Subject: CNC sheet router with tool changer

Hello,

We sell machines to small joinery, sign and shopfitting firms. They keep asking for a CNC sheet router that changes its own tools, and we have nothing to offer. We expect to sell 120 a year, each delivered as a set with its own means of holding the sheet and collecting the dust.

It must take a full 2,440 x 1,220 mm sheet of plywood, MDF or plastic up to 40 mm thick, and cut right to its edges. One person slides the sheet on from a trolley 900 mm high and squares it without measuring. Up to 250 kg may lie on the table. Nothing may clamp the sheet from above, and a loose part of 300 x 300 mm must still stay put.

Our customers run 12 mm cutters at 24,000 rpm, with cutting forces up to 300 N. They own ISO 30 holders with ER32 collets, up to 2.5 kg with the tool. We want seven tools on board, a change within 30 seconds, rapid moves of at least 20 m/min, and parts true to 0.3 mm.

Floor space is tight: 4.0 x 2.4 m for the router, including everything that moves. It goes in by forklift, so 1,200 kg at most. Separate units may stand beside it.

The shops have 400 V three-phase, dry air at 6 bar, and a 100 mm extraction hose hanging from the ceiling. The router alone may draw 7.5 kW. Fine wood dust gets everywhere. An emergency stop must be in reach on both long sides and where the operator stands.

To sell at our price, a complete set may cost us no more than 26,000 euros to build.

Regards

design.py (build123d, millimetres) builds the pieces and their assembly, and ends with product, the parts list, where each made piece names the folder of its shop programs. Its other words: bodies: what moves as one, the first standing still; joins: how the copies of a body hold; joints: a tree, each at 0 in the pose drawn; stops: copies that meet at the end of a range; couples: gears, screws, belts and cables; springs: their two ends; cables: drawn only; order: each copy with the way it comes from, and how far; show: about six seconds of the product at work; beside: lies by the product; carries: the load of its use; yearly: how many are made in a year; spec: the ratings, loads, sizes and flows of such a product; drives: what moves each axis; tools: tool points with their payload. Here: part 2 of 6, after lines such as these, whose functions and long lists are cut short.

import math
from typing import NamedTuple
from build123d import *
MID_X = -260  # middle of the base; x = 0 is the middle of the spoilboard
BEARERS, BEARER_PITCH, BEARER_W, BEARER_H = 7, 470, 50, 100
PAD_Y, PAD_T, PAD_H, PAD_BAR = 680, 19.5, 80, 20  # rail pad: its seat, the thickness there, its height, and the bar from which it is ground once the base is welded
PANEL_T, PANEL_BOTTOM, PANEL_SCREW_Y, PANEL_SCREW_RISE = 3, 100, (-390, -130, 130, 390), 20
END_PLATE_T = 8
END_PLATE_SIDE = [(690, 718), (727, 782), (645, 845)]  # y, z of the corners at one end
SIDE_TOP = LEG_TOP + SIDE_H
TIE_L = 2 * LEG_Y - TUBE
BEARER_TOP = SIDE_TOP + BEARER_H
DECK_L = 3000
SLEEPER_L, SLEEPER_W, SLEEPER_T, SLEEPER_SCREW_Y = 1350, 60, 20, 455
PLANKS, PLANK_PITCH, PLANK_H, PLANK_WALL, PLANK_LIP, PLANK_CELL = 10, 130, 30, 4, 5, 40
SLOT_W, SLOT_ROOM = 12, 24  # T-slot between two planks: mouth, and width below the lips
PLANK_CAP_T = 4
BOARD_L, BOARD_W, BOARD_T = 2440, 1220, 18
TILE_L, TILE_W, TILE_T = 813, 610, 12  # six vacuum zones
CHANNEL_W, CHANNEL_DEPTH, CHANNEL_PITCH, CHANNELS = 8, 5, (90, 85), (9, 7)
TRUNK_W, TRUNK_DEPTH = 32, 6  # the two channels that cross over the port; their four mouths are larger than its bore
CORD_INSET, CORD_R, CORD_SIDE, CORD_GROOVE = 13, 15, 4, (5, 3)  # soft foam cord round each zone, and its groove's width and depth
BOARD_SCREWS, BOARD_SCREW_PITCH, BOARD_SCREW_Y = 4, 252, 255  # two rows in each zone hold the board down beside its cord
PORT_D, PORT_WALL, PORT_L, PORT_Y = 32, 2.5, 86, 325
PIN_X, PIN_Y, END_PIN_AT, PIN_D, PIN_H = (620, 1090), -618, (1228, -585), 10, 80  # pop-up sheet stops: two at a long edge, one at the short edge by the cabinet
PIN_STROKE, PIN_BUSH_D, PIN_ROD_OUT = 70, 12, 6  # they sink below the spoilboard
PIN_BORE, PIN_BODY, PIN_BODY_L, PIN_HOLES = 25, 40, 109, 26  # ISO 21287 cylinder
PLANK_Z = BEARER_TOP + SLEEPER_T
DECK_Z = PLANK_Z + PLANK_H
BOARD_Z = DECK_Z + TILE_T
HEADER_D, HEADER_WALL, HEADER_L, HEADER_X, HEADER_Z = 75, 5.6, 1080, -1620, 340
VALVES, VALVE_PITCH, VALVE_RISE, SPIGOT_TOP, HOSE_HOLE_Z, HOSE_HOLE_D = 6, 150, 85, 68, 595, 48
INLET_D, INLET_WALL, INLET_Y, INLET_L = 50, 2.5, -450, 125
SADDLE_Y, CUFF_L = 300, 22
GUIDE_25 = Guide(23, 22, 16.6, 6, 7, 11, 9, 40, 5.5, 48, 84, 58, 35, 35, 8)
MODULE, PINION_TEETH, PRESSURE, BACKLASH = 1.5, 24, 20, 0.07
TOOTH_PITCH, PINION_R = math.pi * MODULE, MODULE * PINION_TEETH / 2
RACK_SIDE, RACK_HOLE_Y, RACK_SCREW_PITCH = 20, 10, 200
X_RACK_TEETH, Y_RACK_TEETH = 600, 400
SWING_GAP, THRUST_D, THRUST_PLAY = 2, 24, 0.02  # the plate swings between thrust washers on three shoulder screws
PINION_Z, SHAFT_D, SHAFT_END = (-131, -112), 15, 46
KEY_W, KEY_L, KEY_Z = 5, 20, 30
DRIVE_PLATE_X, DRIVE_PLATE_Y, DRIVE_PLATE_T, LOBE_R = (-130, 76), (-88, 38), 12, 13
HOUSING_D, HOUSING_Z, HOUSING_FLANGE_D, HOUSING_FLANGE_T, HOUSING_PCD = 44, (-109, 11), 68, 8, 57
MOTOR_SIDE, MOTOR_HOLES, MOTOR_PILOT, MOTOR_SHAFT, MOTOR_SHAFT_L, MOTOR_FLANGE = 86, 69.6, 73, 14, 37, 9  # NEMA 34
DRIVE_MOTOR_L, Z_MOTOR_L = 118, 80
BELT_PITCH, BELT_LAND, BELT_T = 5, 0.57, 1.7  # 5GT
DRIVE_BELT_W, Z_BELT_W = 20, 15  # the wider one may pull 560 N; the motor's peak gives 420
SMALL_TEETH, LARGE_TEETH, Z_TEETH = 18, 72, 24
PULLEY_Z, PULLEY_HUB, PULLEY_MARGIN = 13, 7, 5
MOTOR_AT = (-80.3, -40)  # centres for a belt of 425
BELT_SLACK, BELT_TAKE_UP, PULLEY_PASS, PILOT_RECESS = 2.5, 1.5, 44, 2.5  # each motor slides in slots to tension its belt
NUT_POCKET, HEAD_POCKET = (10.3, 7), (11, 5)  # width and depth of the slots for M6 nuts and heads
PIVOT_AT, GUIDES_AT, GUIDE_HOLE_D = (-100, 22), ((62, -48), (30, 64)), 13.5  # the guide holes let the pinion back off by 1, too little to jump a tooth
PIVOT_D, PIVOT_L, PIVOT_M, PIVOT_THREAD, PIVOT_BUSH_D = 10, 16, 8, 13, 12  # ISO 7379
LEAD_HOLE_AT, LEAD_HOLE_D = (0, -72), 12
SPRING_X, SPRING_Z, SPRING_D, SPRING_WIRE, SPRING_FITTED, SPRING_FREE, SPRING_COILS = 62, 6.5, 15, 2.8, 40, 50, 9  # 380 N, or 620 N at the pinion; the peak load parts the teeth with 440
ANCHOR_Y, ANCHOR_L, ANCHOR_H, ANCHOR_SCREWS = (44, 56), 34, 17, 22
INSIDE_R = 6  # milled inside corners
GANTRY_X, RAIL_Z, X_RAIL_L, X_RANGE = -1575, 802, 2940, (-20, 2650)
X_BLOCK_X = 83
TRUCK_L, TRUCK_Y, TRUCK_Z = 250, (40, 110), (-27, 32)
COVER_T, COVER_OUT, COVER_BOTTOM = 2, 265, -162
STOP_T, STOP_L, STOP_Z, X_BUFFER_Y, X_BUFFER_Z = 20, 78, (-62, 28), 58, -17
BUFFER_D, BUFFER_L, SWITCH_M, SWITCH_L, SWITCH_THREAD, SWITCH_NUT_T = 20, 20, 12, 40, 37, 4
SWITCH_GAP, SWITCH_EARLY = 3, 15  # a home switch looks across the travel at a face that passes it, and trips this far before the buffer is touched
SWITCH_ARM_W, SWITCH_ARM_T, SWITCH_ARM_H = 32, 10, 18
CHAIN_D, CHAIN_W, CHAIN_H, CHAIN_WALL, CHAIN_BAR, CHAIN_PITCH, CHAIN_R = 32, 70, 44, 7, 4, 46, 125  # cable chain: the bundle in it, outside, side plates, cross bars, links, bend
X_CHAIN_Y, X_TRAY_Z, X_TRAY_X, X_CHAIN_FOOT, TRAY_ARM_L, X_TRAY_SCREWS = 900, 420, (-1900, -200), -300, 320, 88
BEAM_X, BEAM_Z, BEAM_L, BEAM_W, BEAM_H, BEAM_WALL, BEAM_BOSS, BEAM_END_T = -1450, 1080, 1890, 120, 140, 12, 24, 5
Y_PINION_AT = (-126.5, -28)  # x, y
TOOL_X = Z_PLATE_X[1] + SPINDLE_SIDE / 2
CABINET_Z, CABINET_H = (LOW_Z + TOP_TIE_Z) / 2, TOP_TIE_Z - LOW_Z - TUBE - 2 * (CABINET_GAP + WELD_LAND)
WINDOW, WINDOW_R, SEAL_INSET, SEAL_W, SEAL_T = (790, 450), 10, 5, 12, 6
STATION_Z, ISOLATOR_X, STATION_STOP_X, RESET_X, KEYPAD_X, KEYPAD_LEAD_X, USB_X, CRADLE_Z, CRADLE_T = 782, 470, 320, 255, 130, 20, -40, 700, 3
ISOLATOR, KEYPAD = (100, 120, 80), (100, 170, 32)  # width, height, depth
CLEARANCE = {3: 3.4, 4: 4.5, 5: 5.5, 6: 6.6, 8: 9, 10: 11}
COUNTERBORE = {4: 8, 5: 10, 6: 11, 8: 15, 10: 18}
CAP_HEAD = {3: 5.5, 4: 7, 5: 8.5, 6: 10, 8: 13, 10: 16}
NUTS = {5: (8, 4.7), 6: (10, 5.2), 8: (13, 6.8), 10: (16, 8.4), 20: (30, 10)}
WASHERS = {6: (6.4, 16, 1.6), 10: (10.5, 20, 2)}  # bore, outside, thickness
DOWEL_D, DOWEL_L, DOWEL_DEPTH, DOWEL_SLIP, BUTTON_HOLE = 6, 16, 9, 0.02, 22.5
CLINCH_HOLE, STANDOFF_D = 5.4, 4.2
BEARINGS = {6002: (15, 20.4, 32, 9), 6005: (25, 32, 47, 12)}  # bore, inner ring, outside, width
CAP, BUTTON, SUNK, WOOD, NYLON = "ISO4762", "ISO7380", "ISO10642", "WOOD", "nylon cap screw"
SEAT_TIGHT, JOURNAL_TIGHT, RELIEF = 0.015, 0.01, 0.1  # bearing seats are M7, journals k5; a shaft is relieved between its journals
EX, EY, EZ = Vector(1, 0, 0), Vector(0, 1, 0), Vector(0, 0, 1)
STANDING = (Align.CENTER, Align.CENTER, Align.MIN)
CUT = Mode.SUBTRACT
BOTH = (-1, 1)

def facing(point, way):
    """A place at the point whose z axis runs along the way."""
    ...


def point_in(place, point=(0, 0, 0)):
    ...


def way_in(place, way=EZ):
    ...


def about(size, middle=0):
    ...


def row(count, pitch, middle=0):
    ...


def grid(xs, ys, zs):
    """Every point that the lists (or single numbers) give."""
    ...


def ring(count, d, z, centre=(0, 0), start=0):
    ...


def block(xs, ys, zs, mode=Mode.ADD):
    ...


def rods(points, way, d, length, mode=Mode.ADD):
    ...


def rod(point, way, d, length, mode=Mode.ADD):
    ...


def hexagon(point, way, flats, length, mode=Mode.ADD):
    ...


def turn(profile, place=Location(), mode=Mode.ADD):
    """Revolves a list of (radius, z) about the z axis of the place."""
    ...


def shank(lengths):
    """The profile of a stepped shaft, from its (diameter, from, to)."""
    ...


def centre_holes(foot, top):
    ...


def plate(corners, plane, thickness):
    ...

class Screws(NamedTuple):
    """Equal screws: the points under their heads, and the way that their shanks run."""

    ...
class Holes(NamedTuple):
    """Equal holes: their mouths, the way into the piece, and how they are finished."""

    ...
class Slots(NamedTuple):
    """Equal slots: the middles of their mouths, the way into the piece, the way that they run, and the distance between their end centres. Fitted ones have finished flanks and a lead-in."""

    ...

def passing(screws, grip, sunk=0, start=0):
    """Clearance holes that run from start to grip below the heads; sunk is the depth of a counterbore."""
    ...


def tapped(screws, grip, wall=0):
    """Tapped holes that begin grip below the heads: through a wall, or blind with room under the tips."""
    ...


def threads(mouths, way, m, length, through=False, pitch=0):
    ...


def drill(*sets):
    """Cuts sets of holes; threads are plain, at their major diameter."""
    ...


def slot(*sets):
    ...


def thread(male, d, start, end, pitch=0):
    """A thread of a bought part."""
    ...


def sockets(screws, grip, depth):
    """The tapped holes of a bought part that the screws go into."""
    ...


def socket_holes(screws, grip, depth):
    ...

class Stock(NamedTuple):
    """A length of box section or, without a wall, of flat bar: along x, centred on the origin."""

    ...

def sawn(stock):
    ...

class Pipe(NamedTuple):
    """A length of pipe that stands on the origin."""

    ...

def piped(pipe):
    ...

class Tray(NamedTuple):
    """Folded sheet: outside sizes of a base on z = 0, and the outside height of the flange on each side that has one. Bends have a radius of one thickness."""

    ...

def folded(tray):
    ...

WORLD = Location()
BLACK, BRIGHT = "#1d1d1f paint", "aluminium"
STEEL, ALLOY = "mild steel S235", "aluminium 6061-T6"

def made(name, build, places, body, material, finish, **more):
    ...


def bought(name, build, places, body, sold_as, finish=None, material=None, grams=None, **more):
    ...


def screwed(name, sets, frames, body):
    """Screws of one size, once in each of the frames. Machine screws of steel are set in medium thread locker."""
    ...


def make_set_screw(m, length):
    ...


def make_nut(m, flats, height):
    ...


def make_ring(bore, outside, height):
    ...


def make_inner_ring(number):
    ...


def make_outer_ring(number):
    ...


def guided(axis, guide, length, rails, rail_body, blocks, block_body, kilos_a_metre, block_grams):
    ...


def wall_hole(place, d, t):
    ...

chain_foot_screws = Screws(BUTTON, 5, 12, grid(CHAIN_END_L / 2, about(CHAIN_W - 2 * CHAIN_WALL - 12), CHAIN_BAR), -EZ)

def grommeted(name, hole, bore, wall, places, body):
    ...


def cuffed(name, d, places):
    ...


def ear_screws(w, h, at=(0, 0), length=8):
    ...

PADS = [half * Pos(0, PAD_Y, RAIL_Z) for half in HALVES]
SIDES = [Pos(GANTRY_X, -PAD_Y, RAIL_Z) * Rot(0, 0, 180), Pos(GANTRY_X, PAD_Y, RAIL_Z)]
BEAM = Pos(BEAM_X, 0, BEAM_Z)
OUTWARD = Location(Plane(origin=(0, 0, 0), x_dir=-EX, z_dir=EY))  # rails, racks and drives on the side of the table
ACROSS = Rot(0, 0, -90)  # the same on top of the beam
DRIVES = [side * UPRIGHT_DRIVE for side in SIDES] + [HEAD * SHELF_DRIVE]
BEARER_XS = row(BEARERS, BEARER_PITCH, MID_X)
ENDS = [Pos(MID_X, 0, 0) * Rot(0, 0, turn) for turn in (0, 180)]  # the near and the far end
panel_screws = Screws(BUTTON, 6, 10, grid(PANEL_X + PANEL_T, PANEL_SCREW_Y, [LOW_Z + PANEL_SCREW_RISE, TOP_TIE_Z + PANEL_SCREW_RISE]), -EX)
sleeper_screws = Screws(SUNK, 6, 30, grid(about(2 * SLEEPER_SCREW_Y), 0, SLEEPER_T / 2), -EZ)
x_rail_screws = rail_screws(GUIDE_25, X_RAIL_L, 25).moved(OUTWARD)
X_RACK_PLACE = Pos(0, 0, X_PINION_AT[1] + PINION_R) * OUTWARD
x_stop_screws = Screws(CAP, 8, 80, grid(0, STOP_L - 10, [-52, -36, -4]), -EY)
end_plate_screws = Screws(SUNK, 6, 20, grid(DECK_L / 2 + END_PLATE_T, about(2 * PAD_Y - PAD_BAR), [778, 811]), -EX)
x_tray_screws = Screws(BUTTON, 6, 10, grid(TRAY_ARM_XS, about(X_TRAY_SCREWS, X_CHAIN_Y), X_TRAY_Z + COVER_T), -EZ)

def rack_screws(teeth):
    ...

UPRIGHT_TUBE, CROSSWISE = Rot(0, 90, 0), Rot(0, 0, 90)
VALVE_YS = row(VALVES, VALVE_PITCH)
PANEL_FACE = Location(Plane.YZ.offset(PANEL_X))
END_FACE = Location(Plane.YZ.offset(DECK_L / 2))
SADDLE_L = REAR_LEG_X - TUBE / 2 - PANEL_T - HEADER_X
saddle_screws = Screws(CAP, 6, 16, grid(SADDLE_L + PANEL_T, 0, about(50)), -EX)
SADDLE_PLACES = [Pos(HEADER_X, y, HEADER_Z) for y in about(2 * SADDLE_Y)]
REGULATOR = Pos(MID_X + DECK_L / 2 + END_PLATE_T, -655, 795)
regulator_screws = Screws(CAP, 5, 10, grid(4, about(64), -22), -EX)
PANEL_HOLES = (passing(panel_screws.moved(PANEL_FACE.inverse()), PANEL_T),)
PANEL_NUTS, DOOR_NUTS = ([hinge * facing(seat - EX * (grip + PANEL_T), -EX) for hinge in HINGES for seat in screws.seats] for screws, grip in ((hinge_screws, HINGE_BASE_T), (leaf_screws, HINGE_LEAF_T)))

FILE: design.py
NEAR_PANEL_HOLES = (*PANEL_HOLES, *(wall_hole((ENDS[0] * PANEL_FACE).inverse() * place, CLINCH_HOLE, PANEL_T) for place in PANEL_NUTS))
FAR_PANEL_HOLES = (
    *PANEL_HOLES,
    *(passing(saddle_screws.moved((ENDS[1] * PANEL_FACE).inverse() * place), PANEL_T) for place in SADDLE_PLACES),
    Holes(grid(VALVE_YS, HOSE_HOLE_Z, PANEL_T), -EZ, HOSE_HOLE_D, PANEL_T),
    Holes(grid(-INLET_Y, HEADER_Z, PANEL_T), -EZ, INLET_D + 4, PANEL_T))
END_PLATE_HOLES = (passing(end_plate_screws.moved(END_FACE.inverse()), END_PLATE_T),)
STATION = ENDS[1] * END_FACE
STATION_STOP, RESET_BUTTON, KEYPAD_GLAND, USB_PORT, ISOLATOR_PLACE = (Pos(x, STATION_Z, END_PLATE_T) for x in (STATION_STOP_X, RESET_X, KEYPAD_LEAD_X, USB_X, ISOLATOR_X))
MAIN_SWITCH, CRADLE = ISOLATOR_PLACE * CROSSWISE, Pos(KEYPAD_X, CRADLE_Z, END_PLATE_T)
isolator_screws = ear_screws(*ISOLATOR[:2], length=10)
keypad_screws = Screws(CAP, 4, 10, grid(about(KEYPAD[0] + 26), STATION_Z - CRADLE_Z, CRADLE_T), -EZ)
FAR_PLATE_HOLES = (
    *END_PLATE_HOLES, *(wall_hole(place, BUTTON_HOLE, END_PLATE_T) for place in (STATION_STOP, RESET_BUTTON, USB_PORT)), wall_hole(KEYPAD_GLAND, 16.5, END_PLATE_T),
    tapped(isolator_screws.moved(MAIN_SWITCH), 3, END_PLATE_T), tapped(keypad_screws.moved(CRADLE), CRADLE_T, END_PLATE_T))
AIR_LINE_AT, PRESSURE_LEAD_AT = (-535, REGULATOR.position.Z), (-510, 830)  # y, z
INLET_HOLES = Holes([Vector(*at, END_PLATE_T) for at in (AIR_LINE_AT, PRESSURE_LEAD_AT)], -EZ, LEAD_HOLE_D, END_PLATE_T)
PIN_NOTCH_Y, PIN_NOTCH_FLOOR, PIN_NOTCH_TOP = about(PIN_BODY + 4, END_PIN_AT[1]), PLANK_Z - PIN_BODY_L - 4, END_PLATE_SIDE[-1][1]  # room for the end pin's cylinder
PIN_NOTCH = [(PIN_NOTCH_Y[1], PIN_NOTCH_TOP), (PIN_NOTCH_Y[1], PIN_NOTCH_FLOOR, INSIDE_R), (PIN_NOTCH_Y[0], PIN_NOTCH_FLOOR, INSIDE_R), (PIN_NOTCH_Y[0], PIN_NOTCH_TOP)]
NEAR_PLATE_HOLES = (*END_PLATE_HOLES, INLET_HOLES, tapped(regulator_screws.moved((ENDS[0] * END_FACE).inverse() * REGULATOR), 4, END_PLATE_T))


def panel(holes, ys=about(TIE_L - 16), top=SIDE_TOP - 2, window=False):
    with BuildPart() as sheet:
        with BuildSketch():
            with Locations((sum(ys) / 2, (PANEL_BOTTOM + top) / 2)):
                RectangleRounded(ys[1] - ys[0], top - PANEL_BOTTOM, 4)
            if window:
                with Locations((0, CABINET_Z)):
                    RectangleRounded(*WINDOW, WINDOW_R, mode=CUT)
        extrude(amount=PANEL_T)
        drill(*holes)
    return sheet.part


def make_near_panel():
    """The frame of the cabinet's door."""
    return panel(NEAR_PANEL_HOLES, window=True)


def make_far_panel():
    return panel(FAR_PANEL_HOLES)


def end_plate(holes, notch=()):
    with BuildPart() as end:
        plate([(y, z, 4) for y, z in END_PLATE_SIDE] + [*notch] + [(-y, z, 4) for y, z in END_PLATE_SIDE[::-1]], Plane.XY, END_PLATE_T)
        drill(*holes)
    return end.part


def make_near_end_plate():
    return end_plate(NEAR_PLATE_HOLES, PIN_NOTCH)


def make_far_end_plate():
    return end_plate(FAR_PLATE_HOLES)


AIR_AXIS_X, AIR_VALVE_Y, BOWL_M = 30, 50, 36
BOWL_THREAD = (BOWL_M, (AIR_AXIS_X, 0, -25), (AIR_AXIS_X, 0, -17), 1.5)


def make_regulator():
    with BuildPart() as body:
        block((0, 4), about(92), (-30, 10))
        block((4, 54), about(50), (-25, 22))
        rod((AIR_AXIS_X, -62, 0), EY, 24, 150)
        hexagon((AIR_AXIS_X, -62, 0), EY, 27, 16)
        rod((AIR_AXIS_X, AIR_VALVE_Y - 17, 0), EY, 34, 34)  # the shut-off valve
        rod((AIR_AXIS_X, AIR_VALVE_Y, 0), EX, 18, 24)
        rod((54, 0, 0), EX, 42, 14)  # pressure gauge
        block((AIR_AXIS_X, AIR_AXIS_X + 30), (AIR_VALVE_Y - 16, AIR_VALVE_Y - 10), (-16, -8))  # stop with the lever down
        block((AIR_AXIS_X, AIR_AXIS_X + 30), (AIR_VALVE_Y + 8, AIR_VALVE_Y + 16), (10, 16))  # stop with the lever level
        rod((AIR_AXIS_X, -62, 0), EY, 8, 150, CUT)
        rod((AIR_AXIS_X + 24, AIR_VALVE_Y, 0), -EX, 8.1, 24, CUT)
        rod((AIR_AXIS_X, 0, -25), EZ, BOWL_M, 8, CUT)
        drill(passing(regulator_screws, 4))
    return body.part


def make_filter_bowl():
    with BuildPart() as bowl:
        turn([(0, -125), (5, -125), (5, -112), (16, -108), (22, -96), (22, -25), (BOWL_M / 2, -25), (BOWL_M / 2, -18), (0, -18)], Pos(AIR_AXIS_X, 0, 0))
    return bowl.part


def make_air_lever():
    with BuildPart() as lever:
        rod((5, 0, 0), EX, 8, 20)
        with BuildSketch(Plane.YZ.offset(24)):
            with Locations((0, -55)):
                SlotOverall(130, 20, rotation=90)
        extrude(amount=6)
    return lever.part


AIR_SET = "air inlet set G1/4: filter, regulator with gauge and pressure switch, shut-off valve, 10 bar"
AIR_LEVER = REGULATOR * Pos(AIR_AXIS_X, AIR_VALVE_Y, 0)
made("Near panel", make_near_panel, [ENDS[0] * PANEL_FACE], "frame", "steel DC01", BLACK)
made("Far panel", make_far_panel, [ENDS[1] * PANEL_FACE], "frame", "steel DC01", BLACK)
screwed("Panel screw", panel_screws, ENDS, "frame")
made("Near end plate", make_near_end_plate, [ENDS[0] * END_FACE], "frame", ALLOY, BLACK)
made("Far end plate", make_far_end_plate, [ENDS[1] * END_FACE], "frame", ALLOY, BLACK)
screwed("End plate screw", end_plate_screws, ENDS, "frame")
bought("Air regulator", make_regulator, [REGULATOR], "frame", AIR_SET, "brass", "brass", 650, threads=[thread(False, *BOWL_THREAD)])
bought("Filter bowl", make_filter_bowl, [REGULATOR], "frame", "filter bowl with drain, M36 x 1.5", "#1f4a2c plastic", "PC", 60, threads=[thread(True, *BOWL_THREAD)])
bought("Air lever", make_air_lever, [AIR_LEVER], "air lever", AIR_SET, "#c0282a plastic", "steel in PVC", 50)
screwed("Regulator screw", regulator_screws, [REGULATOR], "frame")
grommeted("Inlet grommet", LEAD_HOLE_D, 8.5, END_PLATE_T, [ENDS[0] * END_FACE * Pos(mouth) for mouth in INLET_HOLES.mouths], "frame")
grommeted("Hose grommet", HOSE_HOLE_D, HOSE_HOLE_D - 6, PANEL_T, [ENDS[1] * PANEL_FACE * Pos(y, HOSE_HOLE_Z, PANEL_T) for y in VALVE_YS], "frame")


# ---------------------------------------------------------------- Deck

PLANK_YS = row(PLANKS, PLANK_PITCH)
PLANK_BODY = PLANK_PITCH - SLOT_ROOM
TILE_XS = row(3, TILE_L)
TILES = [Pos(x, 0, DECK_Z) * Rot(0, 0, turn) * Pos(0, TILE_W / 2, 0) for turn in (180, 0) for x in TILE_XS]
PORT_AT = (0, PORT_Y - TILE_W / 2)
plank_screws = Screws(CAP, 6, 16, grid(row(BEARERS, BEARER_PITCH), -PLANK_PITCH / 2, PLANK_LIP), -EZ)
tile_screws = Screws(SUNK, 6, 25, grid(about(7 * CHANNEL_PITCH[0]), [gap * PLANK_PITCH - TILE_W / 2 for gap in (1, 4)], TILE_T), -EZ)  # their heads are bedded in sealant
BOARD_GRIP = 6  # what is left under the heads, which lie 7 below the face that is skimmed
board_screws = Screws(NYLON, 5, 16, grid(row(BOARD_SCREWS, BOARD_SCREW_PITCH), about(2 * BOARD_SCREW_Y), TILE_T + BOARD_GRIP), -EZ)  # their threads are sealed
SLEEPER = Stock(SLEEPER_W, SLEEPER_T, SLEEPER_L, holes=(passing(sleeper_screws, SLEEPER_T), threads(grid([y - PLANK_PITCH / 2 for y in PLANK_YS], 0, SLEEPER_T / 2), -EZ, 6, SLEEPER_T, True)))
PLANK_SECTION = [
    (0.5 - PLANK_BODY / 2 - SLOT_ROOM, 0), (PLANK_BODY / 2, 0), (PLANK_BODY / 2, PLANK_H - PLANK_LIP), ((PLANK_PITCH - SLOT_W) / 2, PLANK_H - PLANK_LIP), ((PLANK_PITCH - SLOT_W) / 2, PLANK_H),
    ((SLOT_W - PLANK_PITCH) / 2, PLANK_H), ((SLOT_W - PLANK_PITCH) / 2, PLANK_H - PLANK_LIP), (-PLANK_BODY / 2, PLANK_H - PLANK_LIP), (-PLANK_BODY / 2, PLANK_LIP), (0.5 - PLANK_BODY / 2 - SLOT_ROOM, PLANK_LIP)]
PLANK_CELLS = [[(a, PLANK_WALL), (b, PLANK_WALL), (b, PLANK_H - PLANK_WALL), (a, PLANK_H - PLANK_WALL)] for a, b in (
    (PLANK_WALL - PLANK_BODY / 2, -PLANK_CELL / 2 - PLANK_WALL), about(PLANK_CELL), (PLANK_CELL / 2 + PLANK_WALL, PLANK_BODY / 2 - PLANK_WALL))]
PLANK_HOLES = (passing(plank_screws, PLANK_LIP),)
PORT_PLANK_HOLES = (*PLANK_HOLES, Holes(grid([x - MID_X for x in TILE_XS], 0, PLANK_H), -EZ, PORT_D + 1, PLANK_H))
PINS = [*(Pos(x, PIN_Y, DECK_Z) for x in PIN_X), Pos(*END_PIN_AT, DECK_Z) * Rot(0, 0, 45)]
pin_sockets = Screws(CAP, 5, 12, ring(4, PIN_HOLES * math.sqrt(2), PLANK_WALL - PLANK_H), -EZ)
pin_screws = [pin_sockets._replace(seats=[pin_sockets.seats[k] for k in pair]).moved(pin) for pin, pair in zip(PINS, ((0, 2), (0, 2), (1, 2)))]  # the last pair keeps clear of the plank's end
INTO_EDGE_PLANK = Pos(-MID_X, -PLANK_YS[0], -PLANK_Z)
PINS_IN_PLANK, SCREWS_IN_PLANK = [INTO_EDGE_PLANK * pin for pin in PINS], [screws.moved(INTO_EDGE_PLANK) for screws in pin_screws]
EDGE_PLANK_HOLES = (
    *PLANK_HOLES, Holes([pin.position for pin in PINS_IN_PLANK], -EZ, PIN_BUSH_D, PLANK_WALL, reamed=True), Holes([point_in(pin, -EZ * PLANK_H) for pin in PINS_IN_PLANK], EZ, PIN_BUSH_D, PLANK_WALL),
    Holes([seat + EZ * (PLANK_H - PLANK_WALL) for screws in SCREWS_IN_PLANK for seat in screws.seats], -EZ, COUNTERBORE[5], PLANK_WALL), *(passing(screws, PLANK_WALL) for screws in SCREWS_IN_PLANK))
TILE_HOLES = (passing(tile_screws, TILE_T), tapped(board_screws, BOARD_GRIP, TILE_T))
TILE_PORT = Holes([Vector(*PORT_AT, TILE_T)], -EZ, PORT_D + 0.1, TILE_T)
TRUNKS = [Slots([Vector(*PORT_AT, TILE_T)], -EZ, along, (count - 1) * pitch - TRUNK_W + CHANNEL_W, TRUNK_W, TRUNK_DEPTH) for along, count, pitch in zip((EX, EY), CHANNELS, CHANNEL_PITCH)]
CHANNEL_XS, CHANNEL_YS = row(CHANNELS[0], CHANNEL_PITCH[0]), row(CHANNELS[1], CHANNEL_PITCH[1], PORT_AT[1])
BOARD_HOLES = tuple(passing(board_screws.moved(Pos(0, 0, -BOARD_Z) * tile), BOARD_GRIP, BOARD_T - BOARD_GRIP) for tile in TILES)
PORT = Pipe(PORT_D, PORT_WALL, PORT_L)
PORTS = [tile * Pos(*PORT_AT, TILE_T - TRUNK_DEPTH - PORT_L) for tile in TILES]
PIN_FOOT, PIN_M, PIN_STUD = PIN_ROD_OUT + PIN_STROKE - PLANK_H, 6, 11  # the pin is screwed onto the cylinder's rod
PIN_PROFILE = [(0, PIN_FOOT - PIN_STUD), (PIN_M / 2 - 0.7, PIN_FOOT - PIN_STUD), (PIN_M / 2, PIN_FOOT - PIN_STUD + 0.7), (PIN_M / 2, PIN_FOOT), (PIN_D / 2, PIN_FOOT), (PIN_D / 2, PIN_H - 3), (PIN_D / 2 - 2, PIN_H), (0, PIN_H)]
PIN_RELIEF_D, PIN_RELIEF_W = 4.5, 2
PIN_THREAD = (PIN_PROFILE[0][1], PIN_FOOT - PIN_RELIEF_W)
PIN_HOLE = Holes([Vector(PIN_D / 2, 0, PIN_H - 7)], -EX, 3, PIN_D)  # for a tommy bar
LENGTH_PAD = Pos(BEAM_X + TOOL_X - 8, 4 * PLANK_PITCH, DECK_Z)
pad_screws = Screws(CAP, 6, 20, [Vector(-36, 0, 7)], -EZ)


def make_sleeper():
    return sawn(SLEEPER)


def plank(holes):
    with BuildPart() as extrusion:
        with BuildSketch(Plane.YZ):
            Polygon(*PLANK_SECTION, align=None)
            for cell in PLANK_CELLS:
                Polygon(*cell, align=None, mode=CUT)
        extrude(amount=DECK_L / 2, both=True)
        drill(*holes)
    return extrusion.part


def make_plank():
    return plank(PLANK_HOLES)


def make_port_plank():
    return plank(PORT_PLANK_HOLES)


def make_edge_plank():
    return plank(EDGE_PLANK_HOLES)


def make_plank_cap():
    with BuildPart() as cap:
        with BuildSketch():
            RectangleRounded(PLANK_BODY, PLANK_H - 7, 2)
        extrude(amount=PLANK_CAP_T)
    return cap.part


def make_slot_nut():
    """It drops into the slot and is turned across it; its spring holds it in place under the lips."""
    under = -PLANK_LIP - 8
    with BuildPart() as nut:
        block(about(SLOT_W - 0.4), about(SLOT_ROOM), (under, -PLANK_LIP))
        rod((0, 0, 0), -EZ, SLOT_ROOM - 1, PLANK_H, Mode.INTERSECT)
        rod((0, 0, -1), -EZ, SLOT_W - 0.4, PLANK_LIP)
        turn([(4, under), (5, under), (5, PLANK_LIP - PLANK_H), (4, PLANK_LIP - PLANK_H)])
        rod((0, 0, 0), -EZ, 6, 14, CUT)
    return nut.part


def cord_track(width):
    with BuildSketch() as track:
        RectangleRounded(TILE_L - 2 * CORD_INSET + width, TILE_W - 2 * CORD_INSET + width, CORD_R + width / 2)
        RectangleRounded(TILE_L - 2 * CORD_INSET - width, TILE_W - 2 * CORD_INSET - width, CORD_R - width / 2, mode=CUT)
    return track.sketch


def make_grid_tile():
    with BuildPart() as tile:
        block(about(TILE_L), about(TILE_W), (0, TILE_T))
        with BuildSketch(Plane.XY.offset(TILE_T)):
            with Locations(*[(x, PORT_AT[1]) for x in CHANNEL_XS]):
                SlotCenterToCenter(CHANNEL_YS[-1] - CHANNEL_YS[0], CHANNEL_W, rotation=90)
            with Locations(*[(0, y) for y in CHANNEL_YS]):
                SlotCenterToCenter(CHANNEL_XS[-1] - CHANNEL_XS[0], CHANNEL_W)
        extrude(amount=-CHANNEL_DEPTH, mode=CUT)
        extrude(Plane.XY.offset(TILE_T) * cord_track(CORD_GROOVE[0]), -CORD_GROOVE[1], mode=CUT)
        slot(*TRUNKS)
        drill(*TILE_HOLES, TILE_PORT)
    return tile.part


def make_zone_cord():
    with BuildPart() as cord:
        extrude(cord_track(CORD_SIDE), CORD_SIDE)
    return cord.part


def make_zone_port():
    return piped(PORT)


def make_spoilboard():
    with BuildPart() as board:
        Box(BOARD_L, BOARD_W, BOARD_T, align=STANDING)
        drill(*BOARD_HOLES)
    return board.part


def make_stop_pin():
    with BuildPart() as pin:
        turn(PIN_PROFILE)
        turn([(PIN_RELIEF_D / 2, PIN_THREAD[1]), (PIN_D, PIN_THREAD[1]), (PIN_D, PIN_FOOT), (PIN_RELIEF_D / 2, PIN_FOOT)], mode=CUT)
        drill(PIN_HOLE)
    return pin.part


def make_pin_cylinder():
    """It hangs under the plank by screws in two of its four corners."""
    with BuildPart() as cylinder:
        with BuildSketch(Plane.XY.offset(-PLANK_H)):
            RectangleRounded(PIN_BODY, PIN_BODY, 5, rotation=45)
        extrude(amount=-PIN_BODY_L)
        rod((0, 0, -PLANK_H), -EZ, PIN_D + 0.1, 18, CUT)
        rod((0, 0, -PLANK_H - 18), -EZ, PIN_BORE + 0.1, PIN_STROKE + 10, CUT)
        socket_holes(pin_sockets, PLANK_WALL, 12)
    return cylinder.part


def make_pin_rod():
    with BuildPart() as piston:
        turn([(0, -PLANK_H - 28), (PIN_BORE / 2, -PLANK_H - 28), (PIN_BORE / 2, -PLANK_H - 18), (PIN_D / 2, -PLANK_H - 18), (PIN_D / 2, PIN_FOOT), (0, PIN_FOOT)])
        rod((0, 0, PIN_FOOT), -EZ, PIN_M, PIN_STUD + 2, CUT)
    return piston.part


def make_pin_bush():
    r = PIN_BUSH_D / 2 + 0.01
    with BuildPart() as bush:
        turn([(PIN_D / 2 + 0.05, -5), (r - 0.3, -5), (r, -4.5), (r, 0), (7.5, 0), (7.5, 1), (PIN_D / 2 + 0.05, 1)])
    return bush.part


def make_length_pad():
    with BuildPart() as pad:
        turn([(0, 0), (20, 0), (20, 22), (14, 26), (14, 30), (0, 30)])
        block((-46, 0), about(30), (0, 7))
        drill(passing(pad_screws, 7))
    return pad.part


def planks(*numbers):
    return [Pos(MID_X, PLANK_YS[k], PLANK_Z) for k in numbers]


POP_UPS, PIN_CYLINDER = ["pin 1", "pin 2", "pin 3"], f"compact air cylinder {PIN_BORE} x {PIN_STROKE}, ISO 21287, double acting, 6 bar, with reed switch"
SLEEPERS = [Pos(x, 0, BEARER_TOP + SLEEPER_T / 2) * CROSSWISE for x in BEARER_XS]
made("Sleeper", make_sleeper, SLEEPERS, "frame", ALLOY, BRIGHT)
screwed("Sleeper screw", sleeper_screws, SLEEPERS, "frame")
made("Plank", make_plank, planks(1, 3, 4, 5, 6, 8, 9), "frame", "aluminium 6063-T6", BRIGHT)
made("Port plank", make_port_plank, planks(2, 7), "frame", "aluminium 6063-T6", BRIGHT)
made("Edge plank", make_edge_plank, planks(0), "frame", "aluminium 6063-T6", BRIGHT)
screwed("Plank screw", plank_screws, planks(*range(PLANKS)), "frame")
made("Plank cap", make_plank_cap, [end * END_FACE * Pos(y, PLANK_Z + PLANK_H / 2 + 3, 0) for end in ENDS for y in PLANK_YS], "frame", "ABS", "black plastic")
bought("Slot nut", make_slot_nut, [tile * Pos(seat.X, seat.Y, 0) for tile in TILES for seat in tile_screws.seats] + [LENGTH_PAD * Pos(pad_screws.seats[0].X, 0, 0)], "frame", "spring-loaded hammer nut for a 12 slot, M6", "zinc steel", "steel", 18, threads=[thread(False, 6, (0, 0, -1), (0, 0, -13))])
made("Grid tile", make_grid_tile, TILES, "frame", "phenolic laminate", "#4a3a2c plastic")
screwed("Tile screw", tile_screws, TILES, "frame")
bought("Zone cord", make_zone_cord, [tile * Pos(0, 0, TILE_T - CORD_GROOVE[1]) for tile in TILES], "frame", "soft foam rubber cord 4 x 4, joined to a ring", "black foam", "foam", 8)
made("Zone port", make_zone_port, PORTS, "frame", "PVC", "dark grey plastic")
made("Spoilboard", make_spoilboard, [Pos(0, 0, BOARD_Z)], "frame", "MDF", "maple")
screwed("Board screw", board_screws, TILES, "frame")
made("Stop pin", make_stop_pin, PINS, POP_UPS, "stainless steel 303", "stainless steel", threads=[thread(True, PIN_M, (0, 0, PIN_THREAD[0]), (0, 0, PIN_THREAD[1]))])
bought("Pin cylinder", make_pin_cylinder, PINS, "frame", PIN_CYLINDER, BRIGHT, "aluminium", 310, threads=sockets(pin_sockets, PLANK_WALL, 12))
bought("Pin rod", make_pin_rod, PINS, POP_UPS, PIN_CYLINDER, "stainless steel", "stainless steel", 75, threads=[thread(False, PIN_M, (0, 0, PIN_FOOT), (0, 0, PIN_FOOT - PIN_STUD - 2))])
screwed("Pin screw", pin_screws, [WORLD], "frame")
bought("Pin bush", make_pin_bush, PINS, "frame", "flanged plastic bush 10 x 12 x 6, flange 15", "dark grey plastic", "acetal", 0.4)
bought("Length pad", make_length_pad, [LENGTH_PAD], "frame", "tool length sensor pad 24 V, with plug", "stainless steel", "stainless steel", 280)
screwed("Pad screw", pad_screws, [LENGTH_PAD], "frame")


# ---------------------------------------------------------------- Vacuum header

HEADER_PLACE = Pos(HEADER_X, -HEADER_L / 2, HEADER_Z) * Rot(-90, 0, 0)
HEADER = Pipe(HEADER_D, HEADER_WALL, HEADER_L, (
    Holes(grid(0, -HEADER_D / 2, [y + HEADER_L / 2 for y in VALVE_YS]), EY, PORT_D, 12),
    Holes(grid(0, -HEADER_D / 2, HEADER_L / 2), EY, 13, 8),
    Holes(grid(HEADER_D / 2, 0, INLET_Y + HEADER_L / 2), -EX, INLET_D, 20)))
INLET = Pipe(INLET_D - 0.1, INLET_WALL, INLET_L)
INLET_PLACE = facing((HEADER_X + 18, INLET_Y, HEADER_Z), EX)
BALL_D = 44


def make_header():
    return piped(HEADER)


def make_header_inlet():
    return piped(INLET)


def make_header_cap():
    r = HEADER_D / 2
    with BuildPart() as cap:
        turn([(0, 0), (r + 0.05, 0), (r + 0.05, -30), (r + 5, -30), (r + 5, 2), (r, 6), (0, 6)])
    return cap.part


def make_saddle_clip():
    with BuildPart() as clip:
        rod((0, -12, 0), EY, HEADER_D + 14, 24)
        block((0, SADDLE_L), about(24), about(30))
        block((SADDLE_L - 14, SADDLE_L), about(24), about(66))
        rod((0, -12, 0), EY, HEADER_D, 24, CUT)
        socket_holes(saddle_screws, PANEL_T, 14)
    return clip.part


def make_zone_valve():
    r = PORT_D / 2
    with BuildPart() as valve:
        turn([(r - 3, -55), (r - 0.05, -55), (r - 0.05, -42), (31, -42), (31, -22), (27, -22), (27, 22), (31, 22), (31, 42), (r, 42), (r, SPIGOT_TOP), (r - 3, SPIGOT_TOP)])
        rod((0, 0, 0), -EX, 24, 36)
        block((-42, -20), (-17, -10), (9, 17))  # stop with the handle upright
        block((-42, -20), (9, 17), (-17, -10))  # stop with the handle level
        Sphere(BALL_D / 2 + 0.05, mode=CUT)
        rod((0, 0, 0), -EX, 12.1, 36, CUT)
    return valve.part


def make_valve_handle():
    with BuildPart() as handle:
        Sphere(BALL_D / 2)
        rod((0, 0, 0), -EX, 12, 37)
        with BuildSketch(Plane.YZ.offset(-36)):
            with Locations((0, 25)):
                SlotOverall(70, 20, rotation=90)
        extrude(amount=-16)
        rod((0, 0, -BALL_D / 2), EZ, PORT_D - 6, BALL_D, CUT)
    return handle.part


def make_vacuum_gauge():
    with BuildPart() as gauge:
        rod((0, 0, -6), EZ, 12.9, 14)
        hexagon((0, 0, 8), EZ, 14, 14)
        rod((10, 0, 52), -EX, 63, 28)
        rod((-18, 0, 52), EX, 56, 2, CUT)
        rod((0, 0, -6), EZ, 4, 24, CUT)
    return gauge.part


ZONE_VALVES = [Pos(HEADER_X, y, HEADER_Z + VALVE_RISE) for y in VALVE_YS]
ZONES = [f"zone {k + 1}" for k in range(VALVES)]
made("Header", make_header, [HEADER_PLACE], "frame", "PVC", "black plastic")
made("Header inlet", make_header_inlet, [INLET_PLACE], "frame", "PVC", "black plastic")
bought("Header cap", make_header_cap, [facing((HEADER_X, end * HEADER_L / 2, HEADER_Z), EY * end) for end in BOTH], "frame", "PVC end cap 75", "black plastic", "PVC", 110)
bought("Saddle clip", make_saddle_clip, SADDLE_PLACES, "frame", "stand-off pipe clip 75", "black plastic", "PP", 110, threads=sockets(saddle_screws, PANEL_T, 14))
screwed("Clip screw", saddle_screws, SADDLE_PLACES, "frame")
bought("Zone valve", make_zone_valve, ZONE_VALVES, "frame", "PVC ball valve 32 with spigots", "dark grey plastic", "PVC", 260)
bought("Valve handle", make_valve_handle, ZONE_VALVES, ZONES, "PVC ball valve 32 with spigots", "#2a62b8 plastic", "PVC", 70)
cuffed("Port cuff", PORT_D, PORTS)
cuffed("Valve cuff", PORT_D, [place * Pos(0, 0, SPIGOT_TOP - CUFF_L) for place in ZONE_VALVES])
cuffed("Inlet cuff", INLET_D, [INLET_PLACE * Pos(0, 0, INLET_L - CUFF_L)])
bought("Vacuum gauge", make_vacuum_gauge, [Pos(HEADER_X, 0, HEADER_Z + HEADER_D / 2)], "frame", "vacuum gauge 63, 0 to -40 kPa, bottom entry", "stainless steel", "brass and steel", 140)


# ---------------------------------------------------------------- Racks and drive units


def motor_slots(place, along, thickness, pocket, longer=0):
    """The slots of a plate with a motor under it; along points to the driven pulley."""
    travel, shift = BELT_SLACK + BELT_TAKE_UP, along * (BELT_SLACK - BELT_TAKE_UP) / 2
    middle, corners = place.position + shift, [point_in(place, corner) + shift for corner in grid(about(MOTOR_HOLES), about(MOTOR_HOLES), thickness)]
    return (Slots([middle + EZ * thickness], -EZ, along, travel, PULLEY_PASS, thickness, True), Slots(corners, -EZ, along, travel + longer, *pocket),
            Slots(corners, -EZ, along, travel, CLEARANCE[6], thickness, True), Slots([middle], EZ, along, travel, MOTOR_PILOT + 0.2, PILOT_RECESS))


TO_PINION = -Vector(*MOTOR_AT).normalized()

DRIVE_PLATE_SLOTS = motor_slots(Pos(*MOTOR_AT), TO_PINION, DRIVE_PLATE_T, NUT_POCKET, 4)
MOTOR_NUTS = [Location(Plane(origin=Vector(*MOTOR_AT) + corner, x_dir=TO_PINION, z_dir=EZ)) for corner in grid(about(MOTOR_HOLES), about(MOTOR_HOLES), DRIVE_PLATE_T - NUT_POCKET[1])]
motor_screws = Screws(CAP, 6, 20, grid(about(MOTOR_HOLES), about(MOTOR_HOLES), -MOTOR_FLANGE), EZ)
housing_screws = Screws(CAP, 5, 20, ring(3, HOUSING_PCD, -HOUSING_FLANGE_T, start=-30), EZ)
SWING_SEATS = [Vector(*at, -SWING_GAP) for at in (PIVOT_AT, *GUIDES_AT)]
anchor_screws = Screws(CAP, 5, 30, grid(about(ANCHOR_SCREWS, SPRING_X), sum(ANCHOR_Y) / 2, ANCHOR_H - SWING_GAP), -EZ)
SPRING_ENDS = [Vector(SPRING_X, ANCHOR_Y[1] + along, SPRING_Z) for along in (0, SPRING_FITTED)]
spring_bolts = Screws(CAP, 6, 70, [SPRING_ENDS[1] + EY * WASHERS[6][2]], -EY)
SPRING_GRIP = spring_bolts.seats[0].Y - DRIVE_PLATE_Y[1]
DRIVE_PLATE_HOLES = (
    Holes([Vector(0, 0, DRIVE_PLATE_T)], -EZ, HOUSING_D, DRIVE_PLATE_T, reamed=True),
    Holes([Vector(*PIVOT_AT, DRIVE_PLATE_T)], -EZ, PIVOT_BUSH_D, DRIVE_PLATE_T, reamed=True),
    Holes([Vector(*at, DRIVE_PLATE_T) for at in GUIDES_AT], -EZ, GUIDE_HOLE_D, DRIVE_PLATE_T),
    Holes([Vector(*LEAD_HOLE_AT, DRIVE_PLATE_T)], -EZ, LEAD_HOLE_D, DRIVE_PLATE_T),
    tapped(housing_screws, HOUSING_FLANGE_T, DRIVE_PLATE_T),
    tapped(spring_bolts, SPRING_GRIP))
ANCHOR_HOLES = (passing(anchor_screws, ANCHOR_H), Holes(SPRING_ENDS[:1], -EY, 7.5, ANCHOR_Y[1] - ANCHOR_Y[0]))  # the bolt swings with the plate
HOUSING_HOLES = (passing(housing_screws, HOUSING_FLANGE_T),)
_, RACE_D, BEARING_D, SEAT_L = BEARINGS[6002]
SEAT_D = BEARING_D - SEAT_TIGHT
HOUSING_OUTSIDE = [
    (HOUSING_D / 2 - 1, HOUSING_Z[0]), (HOUSING_D / 2, HOUSING_Z[0] + 1), (HOUSING_D / 2, -HOUSING_FLANGE_T), (HOUSING_FLANGE_D / 2, -HOUSING_FLANGE_T), (HOUSING_FLANGE_D / 2, 0),
    (HOUSING_D / 2 - 0.015, 0), (HOUSING_D / 2 - 0.015, HOUSING_Z[1] - 1), (HOUSING_D / 2 - 1, HOUSING_Z[1])]
HOUSING_INSIDE = [
    (SEAT_D / 2 + 0.5, HOUSING_Z[0]), (SEAT_D / 2, HOUSING_Z[0] + 0.5), (SEAT_D / 2, HOUSING_Z[0] + SEAT_L), (14, HOUSING_Z[0] + SEAT_L),
    (14, HOUSING_Z[1] - SEAT_L), (SEAT_D / 2, HOUSING_Z[1] - SEAT_L), (SEAT_D / 2, HOUSING_Z[1] - 0.5), (SEAT_D / 2 + 0.5, HOUSING_Z[1])]
PINION_SHANK = [
    (SHAFT_D + JOURNAL_TIGHT, HOUSING_Z[0], HOUSING_Z[0] + SEAT_L), (SHAFT_D - RELIEF, HOUSING_Z[0] + SEAT_L, HOUSING_Z[1] - SEAT_L),
    (SHAFT_D + JOURNAL_TIGHT, HOUSING_Z[1] - SEAT_L, HOUSING_Z[1]), (SHAFT_D - 0.02, HOUSING_Z[1], SHAFT_END - 1)]
PINION_HEAD = [(PINION_R + MODULE - 1, PINION_Z[0]), (PINION_R + MODULE, PINION_Z[0] + 1), (PINION_R + MODULE, PINION_Z[1]), (11.5, PINION_Z[1]), (9.5, PINION_Z[1] + 2), (9.5, HOUSING_Z[0])]
PINION_PROFILE = [(0, PINION_Z[0]), *PINION_HEAD, *shank(PINION_SHANK), (SHAFT_D / 2 - 1, SHAFT_END), (0, SHAFT_END)]
KEY_FLOOR = SHAFT_D / 2 - 3


def drive_seat(place, thickness):
    """Tapped holes for a drive unit, in the plate that carries it."""
    return threads([point_in(place, seat) for seat in SWING_SEATS], way_in(place, -EZ), PIVOT_M, thickness, True), tapped(anchor_screws.moved(place), ANCHOR_H, thickness)


def rack_holes(teeth):
    return (passing(rack_screws(teeth), RACK_SIDE),)


def rack(teeth):
    """Pitch line on y = 0, teeth toward -y, a gap in the middle."""
    slope = math.tan(math.radians(PRESSURE))
    half = lambda y: (TOOTH_PITCH - BACKLASH) / 4 + y * slope
    tooth = [(-half(1.25 * MODULE), 1.25 * MODULE), (-half(-MODULE), -MODULE), (half(-MODULE), -MODULE), (half(1.25 * MODULE), 1.25 * MODULE)]
    end, back = teeth * TOOTH_PITCH / 2, RACK_SIDE - MODULE
    with BuildPart() as bar:
        with BuildSketch():
            Polygon((-end, back), (-end, 1.25 * MODULE), *[(x + u, y) for x in row(teeth, TOOTH_PITCH) for u, y in tooth], (end, 1.25 * MODULE), (end, back), align=None)
        extrude(amount=RACK_SIDE)
        drill(*rack_holes(teeth))
    return bar.part


def make_x_rack():
    return rack(X_RACK_TEETH)


def make_y_rack():
    return rack(Y_RACK_TEETH)


def tooth_gap():
    """One gap of the involute pinion, centred on +x."""
    pressure = math.radians(PRESSURE)
    base, root, past = PINION_R * math.cos(pressure), PINION_R - 1.25 * MODULE, PINION_R + MODULE + 0.3
    involute = lambda angle: math.tan(angle) - angle
    opening = lambda r: (TOOTH_PITCH / 2 + BACKLASH) / 2 / PINION_R - involute(pressure) + involute(math.acos(min(base / r, 1)))
    flank = [(r * math.cos(opening(r)), r * math.sin(opening(r))) for r in (root, base, (base + past) / 2, past)]
    with BuildSketch() as gap:
        with BuildLine():
            for side in BOTH:
                points = [(x, side * y) for x, y in flank]
                Line(*points[:2])
                ThreePointArc(*points[1:])
            for x, y in (flank[0], flank[-1]):
                Line((x, -y), (x, y))
        make_face()
    return gap.sketch


def make_pinion():
    gap = tooth_gap()
    with BuildPart() as pinion:
        turn(PINION_PROFILE)
        centre_holes(PINION_Z[0], SHAFT_END)
        with BuildSketch(Plane.XY.offset(PINION_Z[0])):
            with PolarLocations(0, PINION_TEETH, 180 / PINION_TEETH):
                add(gap)
        extrude(amount=PINION_Z[1] - PINION_Z[0], mode=CUT)
        with BuildSketch(Plane.YZ.offset(KEY_FLOOR)):
            with Locations((0, KEY_Z)):
                SlotOverall(KEY_L, KEY_W, rotation=90)
        extrude(amount=KEY_W, mode=CUT)
    return pinion.part


def make_key():
    with BuildPart() as key:
        with BuildSketch(Plane.YZ):
            SlotOverall(KEY_L, KEY_W, rotation=90)
        extrude(amount=KEY_W)
    return key.part


def make_drive_plate():
    (x0, x1), (y0, y1), (x, y) = DRIVE_PLATE_X, DRIVE_PLATE_Y, GUIDES_AT[1]
    lobe = [(x + LOBE_R, y1, INSIDE_R + 1), (x + LOBE_R, y + LOBE_R, 10), (x - LOBE_R, y + LOBE_R, 10), (x - LOBE_R, y1, INSIDE_R + 1)]
    with BuildPart() as swing:
        plate([(x0, y0, 5), (x1, y0, 5), (x1, y1, 5), *lobe, (x0, y1, 5)], Plane.XY, DRIVE_PLATE_T)
        drill(*DRIVE_PLATE_HOLES)
        slot(*DRIVE_PLATE_SLOTS)
    return swing.part


def make_pivot_screw():
    """Its shoulder seats on z = 0."""
    r, m, head = PIVOT_D / 2 - 0.01, PIVOT_M / 2, CAP_HEAD[PIVOT_D] / 2
    with BuildPart() as screw:
        turn([(0, -PIVOT_THREAD), (m - 0.7, -PIVOT_THREAD), (m, 0.7 - PIVOT_THREAD), (m, -2.5), (m - 0.9, -2.5), (m - 0.9, 0), (r, 0), (r, PIVOT_L), (head, PIVOT_L), (head, PIVOT_L + 6.4), (head - 0.6, PIVOT_L + 7), (0, PIVOT_L + 7)])
        hexagon((0, 0, PIVOT_L + 7), -EZ, 5, 4, CUT)
    return screw.part


def make_pinion_housing():
    with BuildPart() as housing:
        turn(HOUSING_OUTSIDE + HOUSING_INSIDE[::-1])
        drill(*HOUSING_HOLES)
    return housing.part


def make_spring_anchor():
    with BuildPart() as anchor:
        block(about(ANCHOR_L, SPRING_X), ANCHOR_Y, (-SWING_GAP, ANCHOR_H - SWING_GAP))
        drill(*ANCHOR_HOLES)
    return anchor.part


def make_mesh_spring():
    return make_ring(SPRING_D - 2 * SPRING_WIRE, SPRING_D, SPRING_FITTED)


def make_motor(length, socket_z, hole=6.5):
    """NEMA 34 stepper: flange on z = 0, shaft along +z, the lead's socket on +x."""
    with BuildPart() as motor:
        block(about(MOTOR_SIDE), about(MOTOR_SIDE), (-length, 0))
        chamfer(motor.edges().filter_by(Axis.Z), 6)
        with BuildSketch(Plane.XY.offset(-MOTOR_FLANGE)):
            with PolarLocations(MOTOR_HOLES / math.sqrt(2) + 10, 4, 45):
                SlotCenterToCenter(20, 14)
        extrude(amount=-length, mode=CUT)
        rod((0, 0, 0), EZ, MOTOR_PILOT, 2)
        rod((MOTOR_SIDE / 2 - 1, -20, socket_z), EX, 13, 4)
        rod((0, 0, 2), -EZ, MOTOR_SHAFT + 0.1, 22, CUT)
        rods(motor_screws.seats, EZ, hole, MOTOR_FLANGE, CUT)
    return motor.part


def make_motor_shaft():
    r = MOTOR_SHAFT / 2
    with BuildPart() as shaft:
        turn([(0, -20), (r, -20), (r, MOTOR_SHAFT_L - 0.8), (r - 0.8, MOTOR_SHAFT_L), (0, MOTOR_SHAFT_L)])
        block((r - 3, r + 2), about(KEY_W), (12, MOTOR_SHAFT_L - 1))  # its key
    return shaft.part


def pulley_r(teeth):
    return teeth * BELT_PITCH / (2 * math.pi) - BELT_LAND


def make_pulley(teeth, belt_w, bore, key, hub_d, flanges):
    """Hub on z = 0, teeth above it; the keyway lies toward +x, the set screw toward +y."""
    r, face = pulley_r(teeth), belt_w + PULLEY_MARGIN
    with BuildPart() as pulley:
        with BuildSketch(Plane.XY.offset(PULLEY_HUB)):
            Circle(r)
            with PolarLocations(r - 0.55, teeth):
                Circle(1.55, mode=CUT)
        extrude(amount=face)
        rod((0, 0, 0), EZ, hub_d, PULLEY_HUB)
        if flanges:
            rods(grid(0, 0, [PULLEY_HUB, PULLEY_HUB + face - 1.5]), EZ, 2 * r + 5, 1.5)
        else:
            rod((0, 0, 0), -EZ, RACE_D - 0.4, PULLEY_Z - HOUSING_Z[1])  # bears on the inner ring
            turn([(hub_d / 2, 21), (r - 8, 21), (r - 8, PULLEY_HUB + face), (hub_d / 2, PULLEY_HUB + face)], mode=CUT)
        rod((0, 0, -5), EZ, bore, 40, CUT)
        block((0, bore / 2 + 2.2), about(key), (-5, 35), CUT)
        rod((0, 0, PULLEY_HUB / 2), EY, 4, hub_d / 2, CUT)
    return pulley.part


def pulleys(name, teeth, belt_w, bore, key, hub_d, places, body, finish, material, grams):
    """Bought pulleys, each with the set screw that holds it along its shaft."""
    sold_as = f"timing pulley 5GT, {teeth} teeth, {belt_w} mm belt, bore {bore}, with keyway"
    tapped_hub = [thread(False, 4, (0, hub_d / 2, PULLEY_HUB / 2), (0, bore / 2, PULLEY_HUB / 2))]
    bought(name, lambda: make_pulley(teeth, belt_w, bore, key, hub_d, teeth < LARGE_TEETH), places, body, sold_as, finish, material, grams, threads=tapped_hub)
    bought(f"{name} screw", lambda: make_set_screw(4, 6), [place * facing((0, bore / 2 + 6, PULLEY_HUB / 2), EY) for place in places], body, "ISO4026 M4x6")


def make_belt(teeth_a, teeth_b, width, to):
    """An endless belt from a pulley on the origin to one at the point; drawn without its teeth."""
    ra, rb, span = pulley_r(teeth_a), pulley_r(teeth_b), math.hypot(*to)
    lean = math.asin((ra - rb) / span)
    with BuildPart() as belt:
        with BuildSketch(Plane.XY.rotated((0, 0, math.degrees(math.atan2(to[1], to[0]))))):
            for grow, mode in ((BELT_T, Mode.ADD), (0, CUT)):
                a, b = ra + grow, rb + grow
                top_a, top_b = (a * math.sin(lean), a * math.cos(lean)), (span + b * math.sin(lean), b * math.cos(lean))
                with BuildLine():
                    Line(top_a, top_b)
                    ThreePointArc(top_b, (span + b, 0), (top_b[0], -top_b[1]))
                    Line((top_b[0], -top_b[1]), (top_a[0], -top_a[1]))
                    ThreePointArc((top_a[0], -top_a[1]), (-a, 0), top_a)
                make_face(mode=mode)
        extrude(amount=width / 2, both=True)
    return belt.part


def in_drives(place=WORLD, frames=DRIVES):
    return [frame * place for frame in frames]


X_RACKS = [pad * X_RACK_PLACE for pad in PADS]
Y_RACK_PLACE = Pos(Y_PINION_AT[0] + PINION_R, 0, BEAM_H) * ACROSS
MESHED = [drive * Rot(0, 0, math.degrees((rack_at.inverse() * drive).position.X / PINION_R)) for drive, rack_at in zip(DRIVES, [*X_RACKS, BEAM * Y_RACK_PLACE])]
CARRIERS, PINIONS, ROTORS = ["gantry", "gantry", "carriage"], ["near pinion", "far pinion", "y pinion"], ["near rotor", "far rotor", "y rotor"]
SWINGS = ["near swing", "far swing", "y swing"]
DRIVE_MOTOR = "NEMA stepper motor 34, 86 x 118, keyed shaft 14, 8.5 N m, 6 A"
BEARING_SEATS = [Pos(0, 0, HOUSING_Z[0]), Pos(0, 0, HOUSING_Z[1] - SEAT_L)]
made("X rack", make_x_rack, X_RACKS, "frame", "steel C45", "grey steel")
screwed("X rack screw", rack_screws(X_RACK_TEETH), X_RACKS, "frame")
made("Y rack", make_y_rack, [BEAM * Y_RACK_PLACE], "gantry", "steel C45", "grey steel")
screwed("Y rack screw", rack_screws(Y_RACK_TEETH), [BEAM * Y_RACK_PLACE], "gantry")
made("Drive plate", make_drive_plate, DRIVES, SWINGS, ALLOY, BRIGHT)
made("Pinion housing", make_pinion_housing, DRIVES, SWINGS, ALLOY, BRIGHT)
screwed("Housing screw", housing_screws, DRIVES, SWINGS)
bought("Pinion bearing", lambda: make_outer_ring(6002), [drive * seat for drive in DRIVES for seat in BEARING_SEATS], SWINGS, "BEARING 6002")
bought("Pinion race", lambda: make_inner_ring(6002), [drive * seat for drive in DRIVES for seat in BEARING_SEATS], PINIONS, "BEARING 6002")
made("Pinion", make_pinion, MESHED, PINIONS, "alloy steel 42CrMo4", "bright steel")
bought("Pinion key", make_key, in_drives(Pos(KEY_FLOOR, 0, KEY_Z), MESHED), PINIONS, "parallel key 5 x 5 x 20, DIN 6885 A", "bright steel", "steel C45", 4)
pulleys("Large pulley", LARGE_TEETH, DRIVE_BELT_W, SHAFT_D, KEY_W, 40, in_drives(Pos(0, 0, PULLEY_Z), MESHED), PINIONS, BRIGHT, "aluminium", 490)
bought("Drive motor", lambda: make_motor(DRIVE_MOTOR_L, -100), in_drives(Pos(*MOTOR_AT)), SWINGS, DRIVE_MOTOR, "black paint", "laminated steel", 3700)
bought("Drive rotor", make_motor_shaft, in_drives(Pos(*MOTOR_AT)), ROTORS, DRIVE_MOTOR, "ground steel", "steel", 70)
screwed("Motor screw", motor_screws, in_drives(Pos(*MOTOR_AT)), SWINGS)
bought("Motor nut", lambda: make_nut(6, *NUTS[6]), [drive * place for drive in DRIVES for place in MOTOR_NUTS], SWINGS, "ISO4032 M6")
pulleys("Small pulley", SMALL_TEETH, DRIVE_BELT_W, MOTOR_SHAFT, KEY_W, 26, in_drives(Pos(*MOTOR_AT, PULLEY_Z)), ROTORS, "bright steel", "steel", 95)
bought("Drive belt", lambda: make_belt(LARGE_TEETH, SMALL_TEETH, DRIVE_BELT_W, MOTOR_AT), in_drives(Pos(0, 0, PULLEY_Z + PULLEY_HUB + (DRIVE_BELT_W + PULLEY_MARGIN) / 2)), SWINGS, "timing belt 5GT, 20 wide, endless, 425 long", "black rubber", "rubber", 30, flexible=True)
grommeted("Lead grommet", LEAD_HOLE_D, 8.5, DRIVE_PLATE_T, in_drives(Pos(*LEAD_HOLE_AT, DRIVE_PLATE_T)), SWINGS)
bought("Pivot bush", lambda: make_ring(PIVOT_D + 0.02, PIVOT_BUSH_D + 0.02, DRIVE_PLATE_T - 2), in_drives(Pos(*PIVOT_AT, 1)), SWINGS, "wrapped composite bush 10 x 12 x 10", "tin", "steel with bronze and PTFE lining", 3)
bought("Pivot washer", lambda: make_ring(PIVOT_D + 0.2, THRUST_D, SWING_GAP - THRUST_PLAY), [drive * Pos(seat.X, seat.Y, z) for drive in DRIVES for z in (-SWING_GAP, DRIVE_PLATE_T + THRUST_PLAY) for seat in SWING_SEATS], CARRIERS,
       "composite thrust washer 10 x 24 x 2", "tin", "steel with bronze and PTFE lining", 6)
bought("Pivot screw", make_pivot_screw, [drive * Pos(seat) for drive in DRIVES for seat in SWING_SEATS], CARRIERS, "shoulder screw 10 x 16, M8, ISO 7379, 12.9", "blackened steel", "alloy steel 12.9", 24,
       threads=[thread(True, PIVOT_M, (0, 0, -2.5), (0, 0, -PIVOT_THREAD))])  # it seats on its shoulder and leaves the plate free
made("Spring anchor", make_spring_anchor, DRIVES, CARRIERS, ALLOY, BRIGHT)
screwed("Anchor screw", anchor_screws, DRIVES, CARRIERS)
made("Mesh spring", make_mesh_spring, in_drives(facing(SPRING_ENDS[0], EY)), CARRIERS, "spring steel", "spring steel")
bought("Spring washer", lambda: make_ring(*WASHERS[6]), in_drives(facing(SPRING_ENDS[1], EY)), SWINGS, "washer 6.4 x 16 x 1.6", "zinc steel", "steel", 2)
screwed("Spring bolt", spring_bolts, DRIVES, SWINGS)


# ---------------------------------------------------------------- X guides and stops

X_BLOCKS = [Pos(x, 0, 0) * OUTWARD for x in about(2 * X_BLOCK_X)]
arm_screws = Screws(CAP, 5, 30, grid(0, about(16), SWITCH_ARM_H), -EZ)
X_STOP_HOLES = (
    passing(x_stop_screws, STOP_L - 10, 10),
    threads([Vector(STOP_T / 2, X_BUFFER_Y, X_BUFFER_Z)], -EX, 6, STOP_T, True),
    tapped(arm_screws.moved(Pos(0, X_BUFFER_Y, STOP_Z[1])), SWITCH_ARM_H))
SWITCH_ARMS = [Pos(MID_X - (DECK_L - STOP_T) / 2, side * (PAD_Y + X_BUFFER_Y), RAIL_Z + STOP_Z[1]) for side in BOTH]
X_SWITCH = facing((STOP_T / 2 + BUFFER_L + SWITCH_EARLY, 0, TRUCK_Z[1] + SWITCH_GAP - STOP_Z[1]), -EZ)  # the truck passes under it
SWITCH_ARM_HOLES = (passing(arm_screws, SWITCH_ARM_H), threads([Vector(X_SWITCH.position.X, 0, SWITCH_ARM_H)], -EZ, SWITCH_M, SWITCH_ARM_T, True, 1))
X_FOOT = Pos(X_CHAIN_FOOT, X_CHAIN_Y, X_TRAY_Z + COVER_T) * Rot(0, 0, 180)


def make_x_stop():
    with BuildPart() as stop:
        block(about(STOP_T), (0, STOP_L), STOP_Z)
        drill(*X_STOP_HOLES)
    return stop.part


def make_switch_arm():
    (rear, front), tip, under = about(STOP_T), X_SWITCH.position.X + 13, SWITCH_ARM_H - SWITCH_ARM_T
    with BuildPart() as arm:
        plate([(rear, 0), (front, 0), (front, under, INSIDE_R + 1), (tip, under), (tip, SWITCH_ARM_H), (rear, SWITCH_ARM_H)], Plane.XZ.offset(-SWITCH_ARM_W / 2), SWITCH_ARM_W)
        drill(*SWITCH_ARM_HOLES)
    return arm.part


X_TRAY = Tray(X_TRAY_X, about(120, X_CHAIN_Y), COVER_T, {"-y": 45, "+y": 45}, (
    passing(x_tray_screws.moved(Pos(0, 0, -X_TRAY_Z)), COVER_T), passing(chain_foot_screws.moved(Pos(0, 0, -X_TRAY_Z) * X_FOOT), CHAIN_BAR + COVER_T, start=CHAIN_BAR)))


def make_x_chain_tray():
    return folded(X_TRAY)


guided("X", GUIDE_25, X_RAIL_L, [pad * OUTWARD for pad in PADS], "frame", [side * place for side in SIDES for place in X_BLOCKS], "gantry", 3.21, 510)
screwed("X rail screw", x_rail_screws, PADS, "frame")
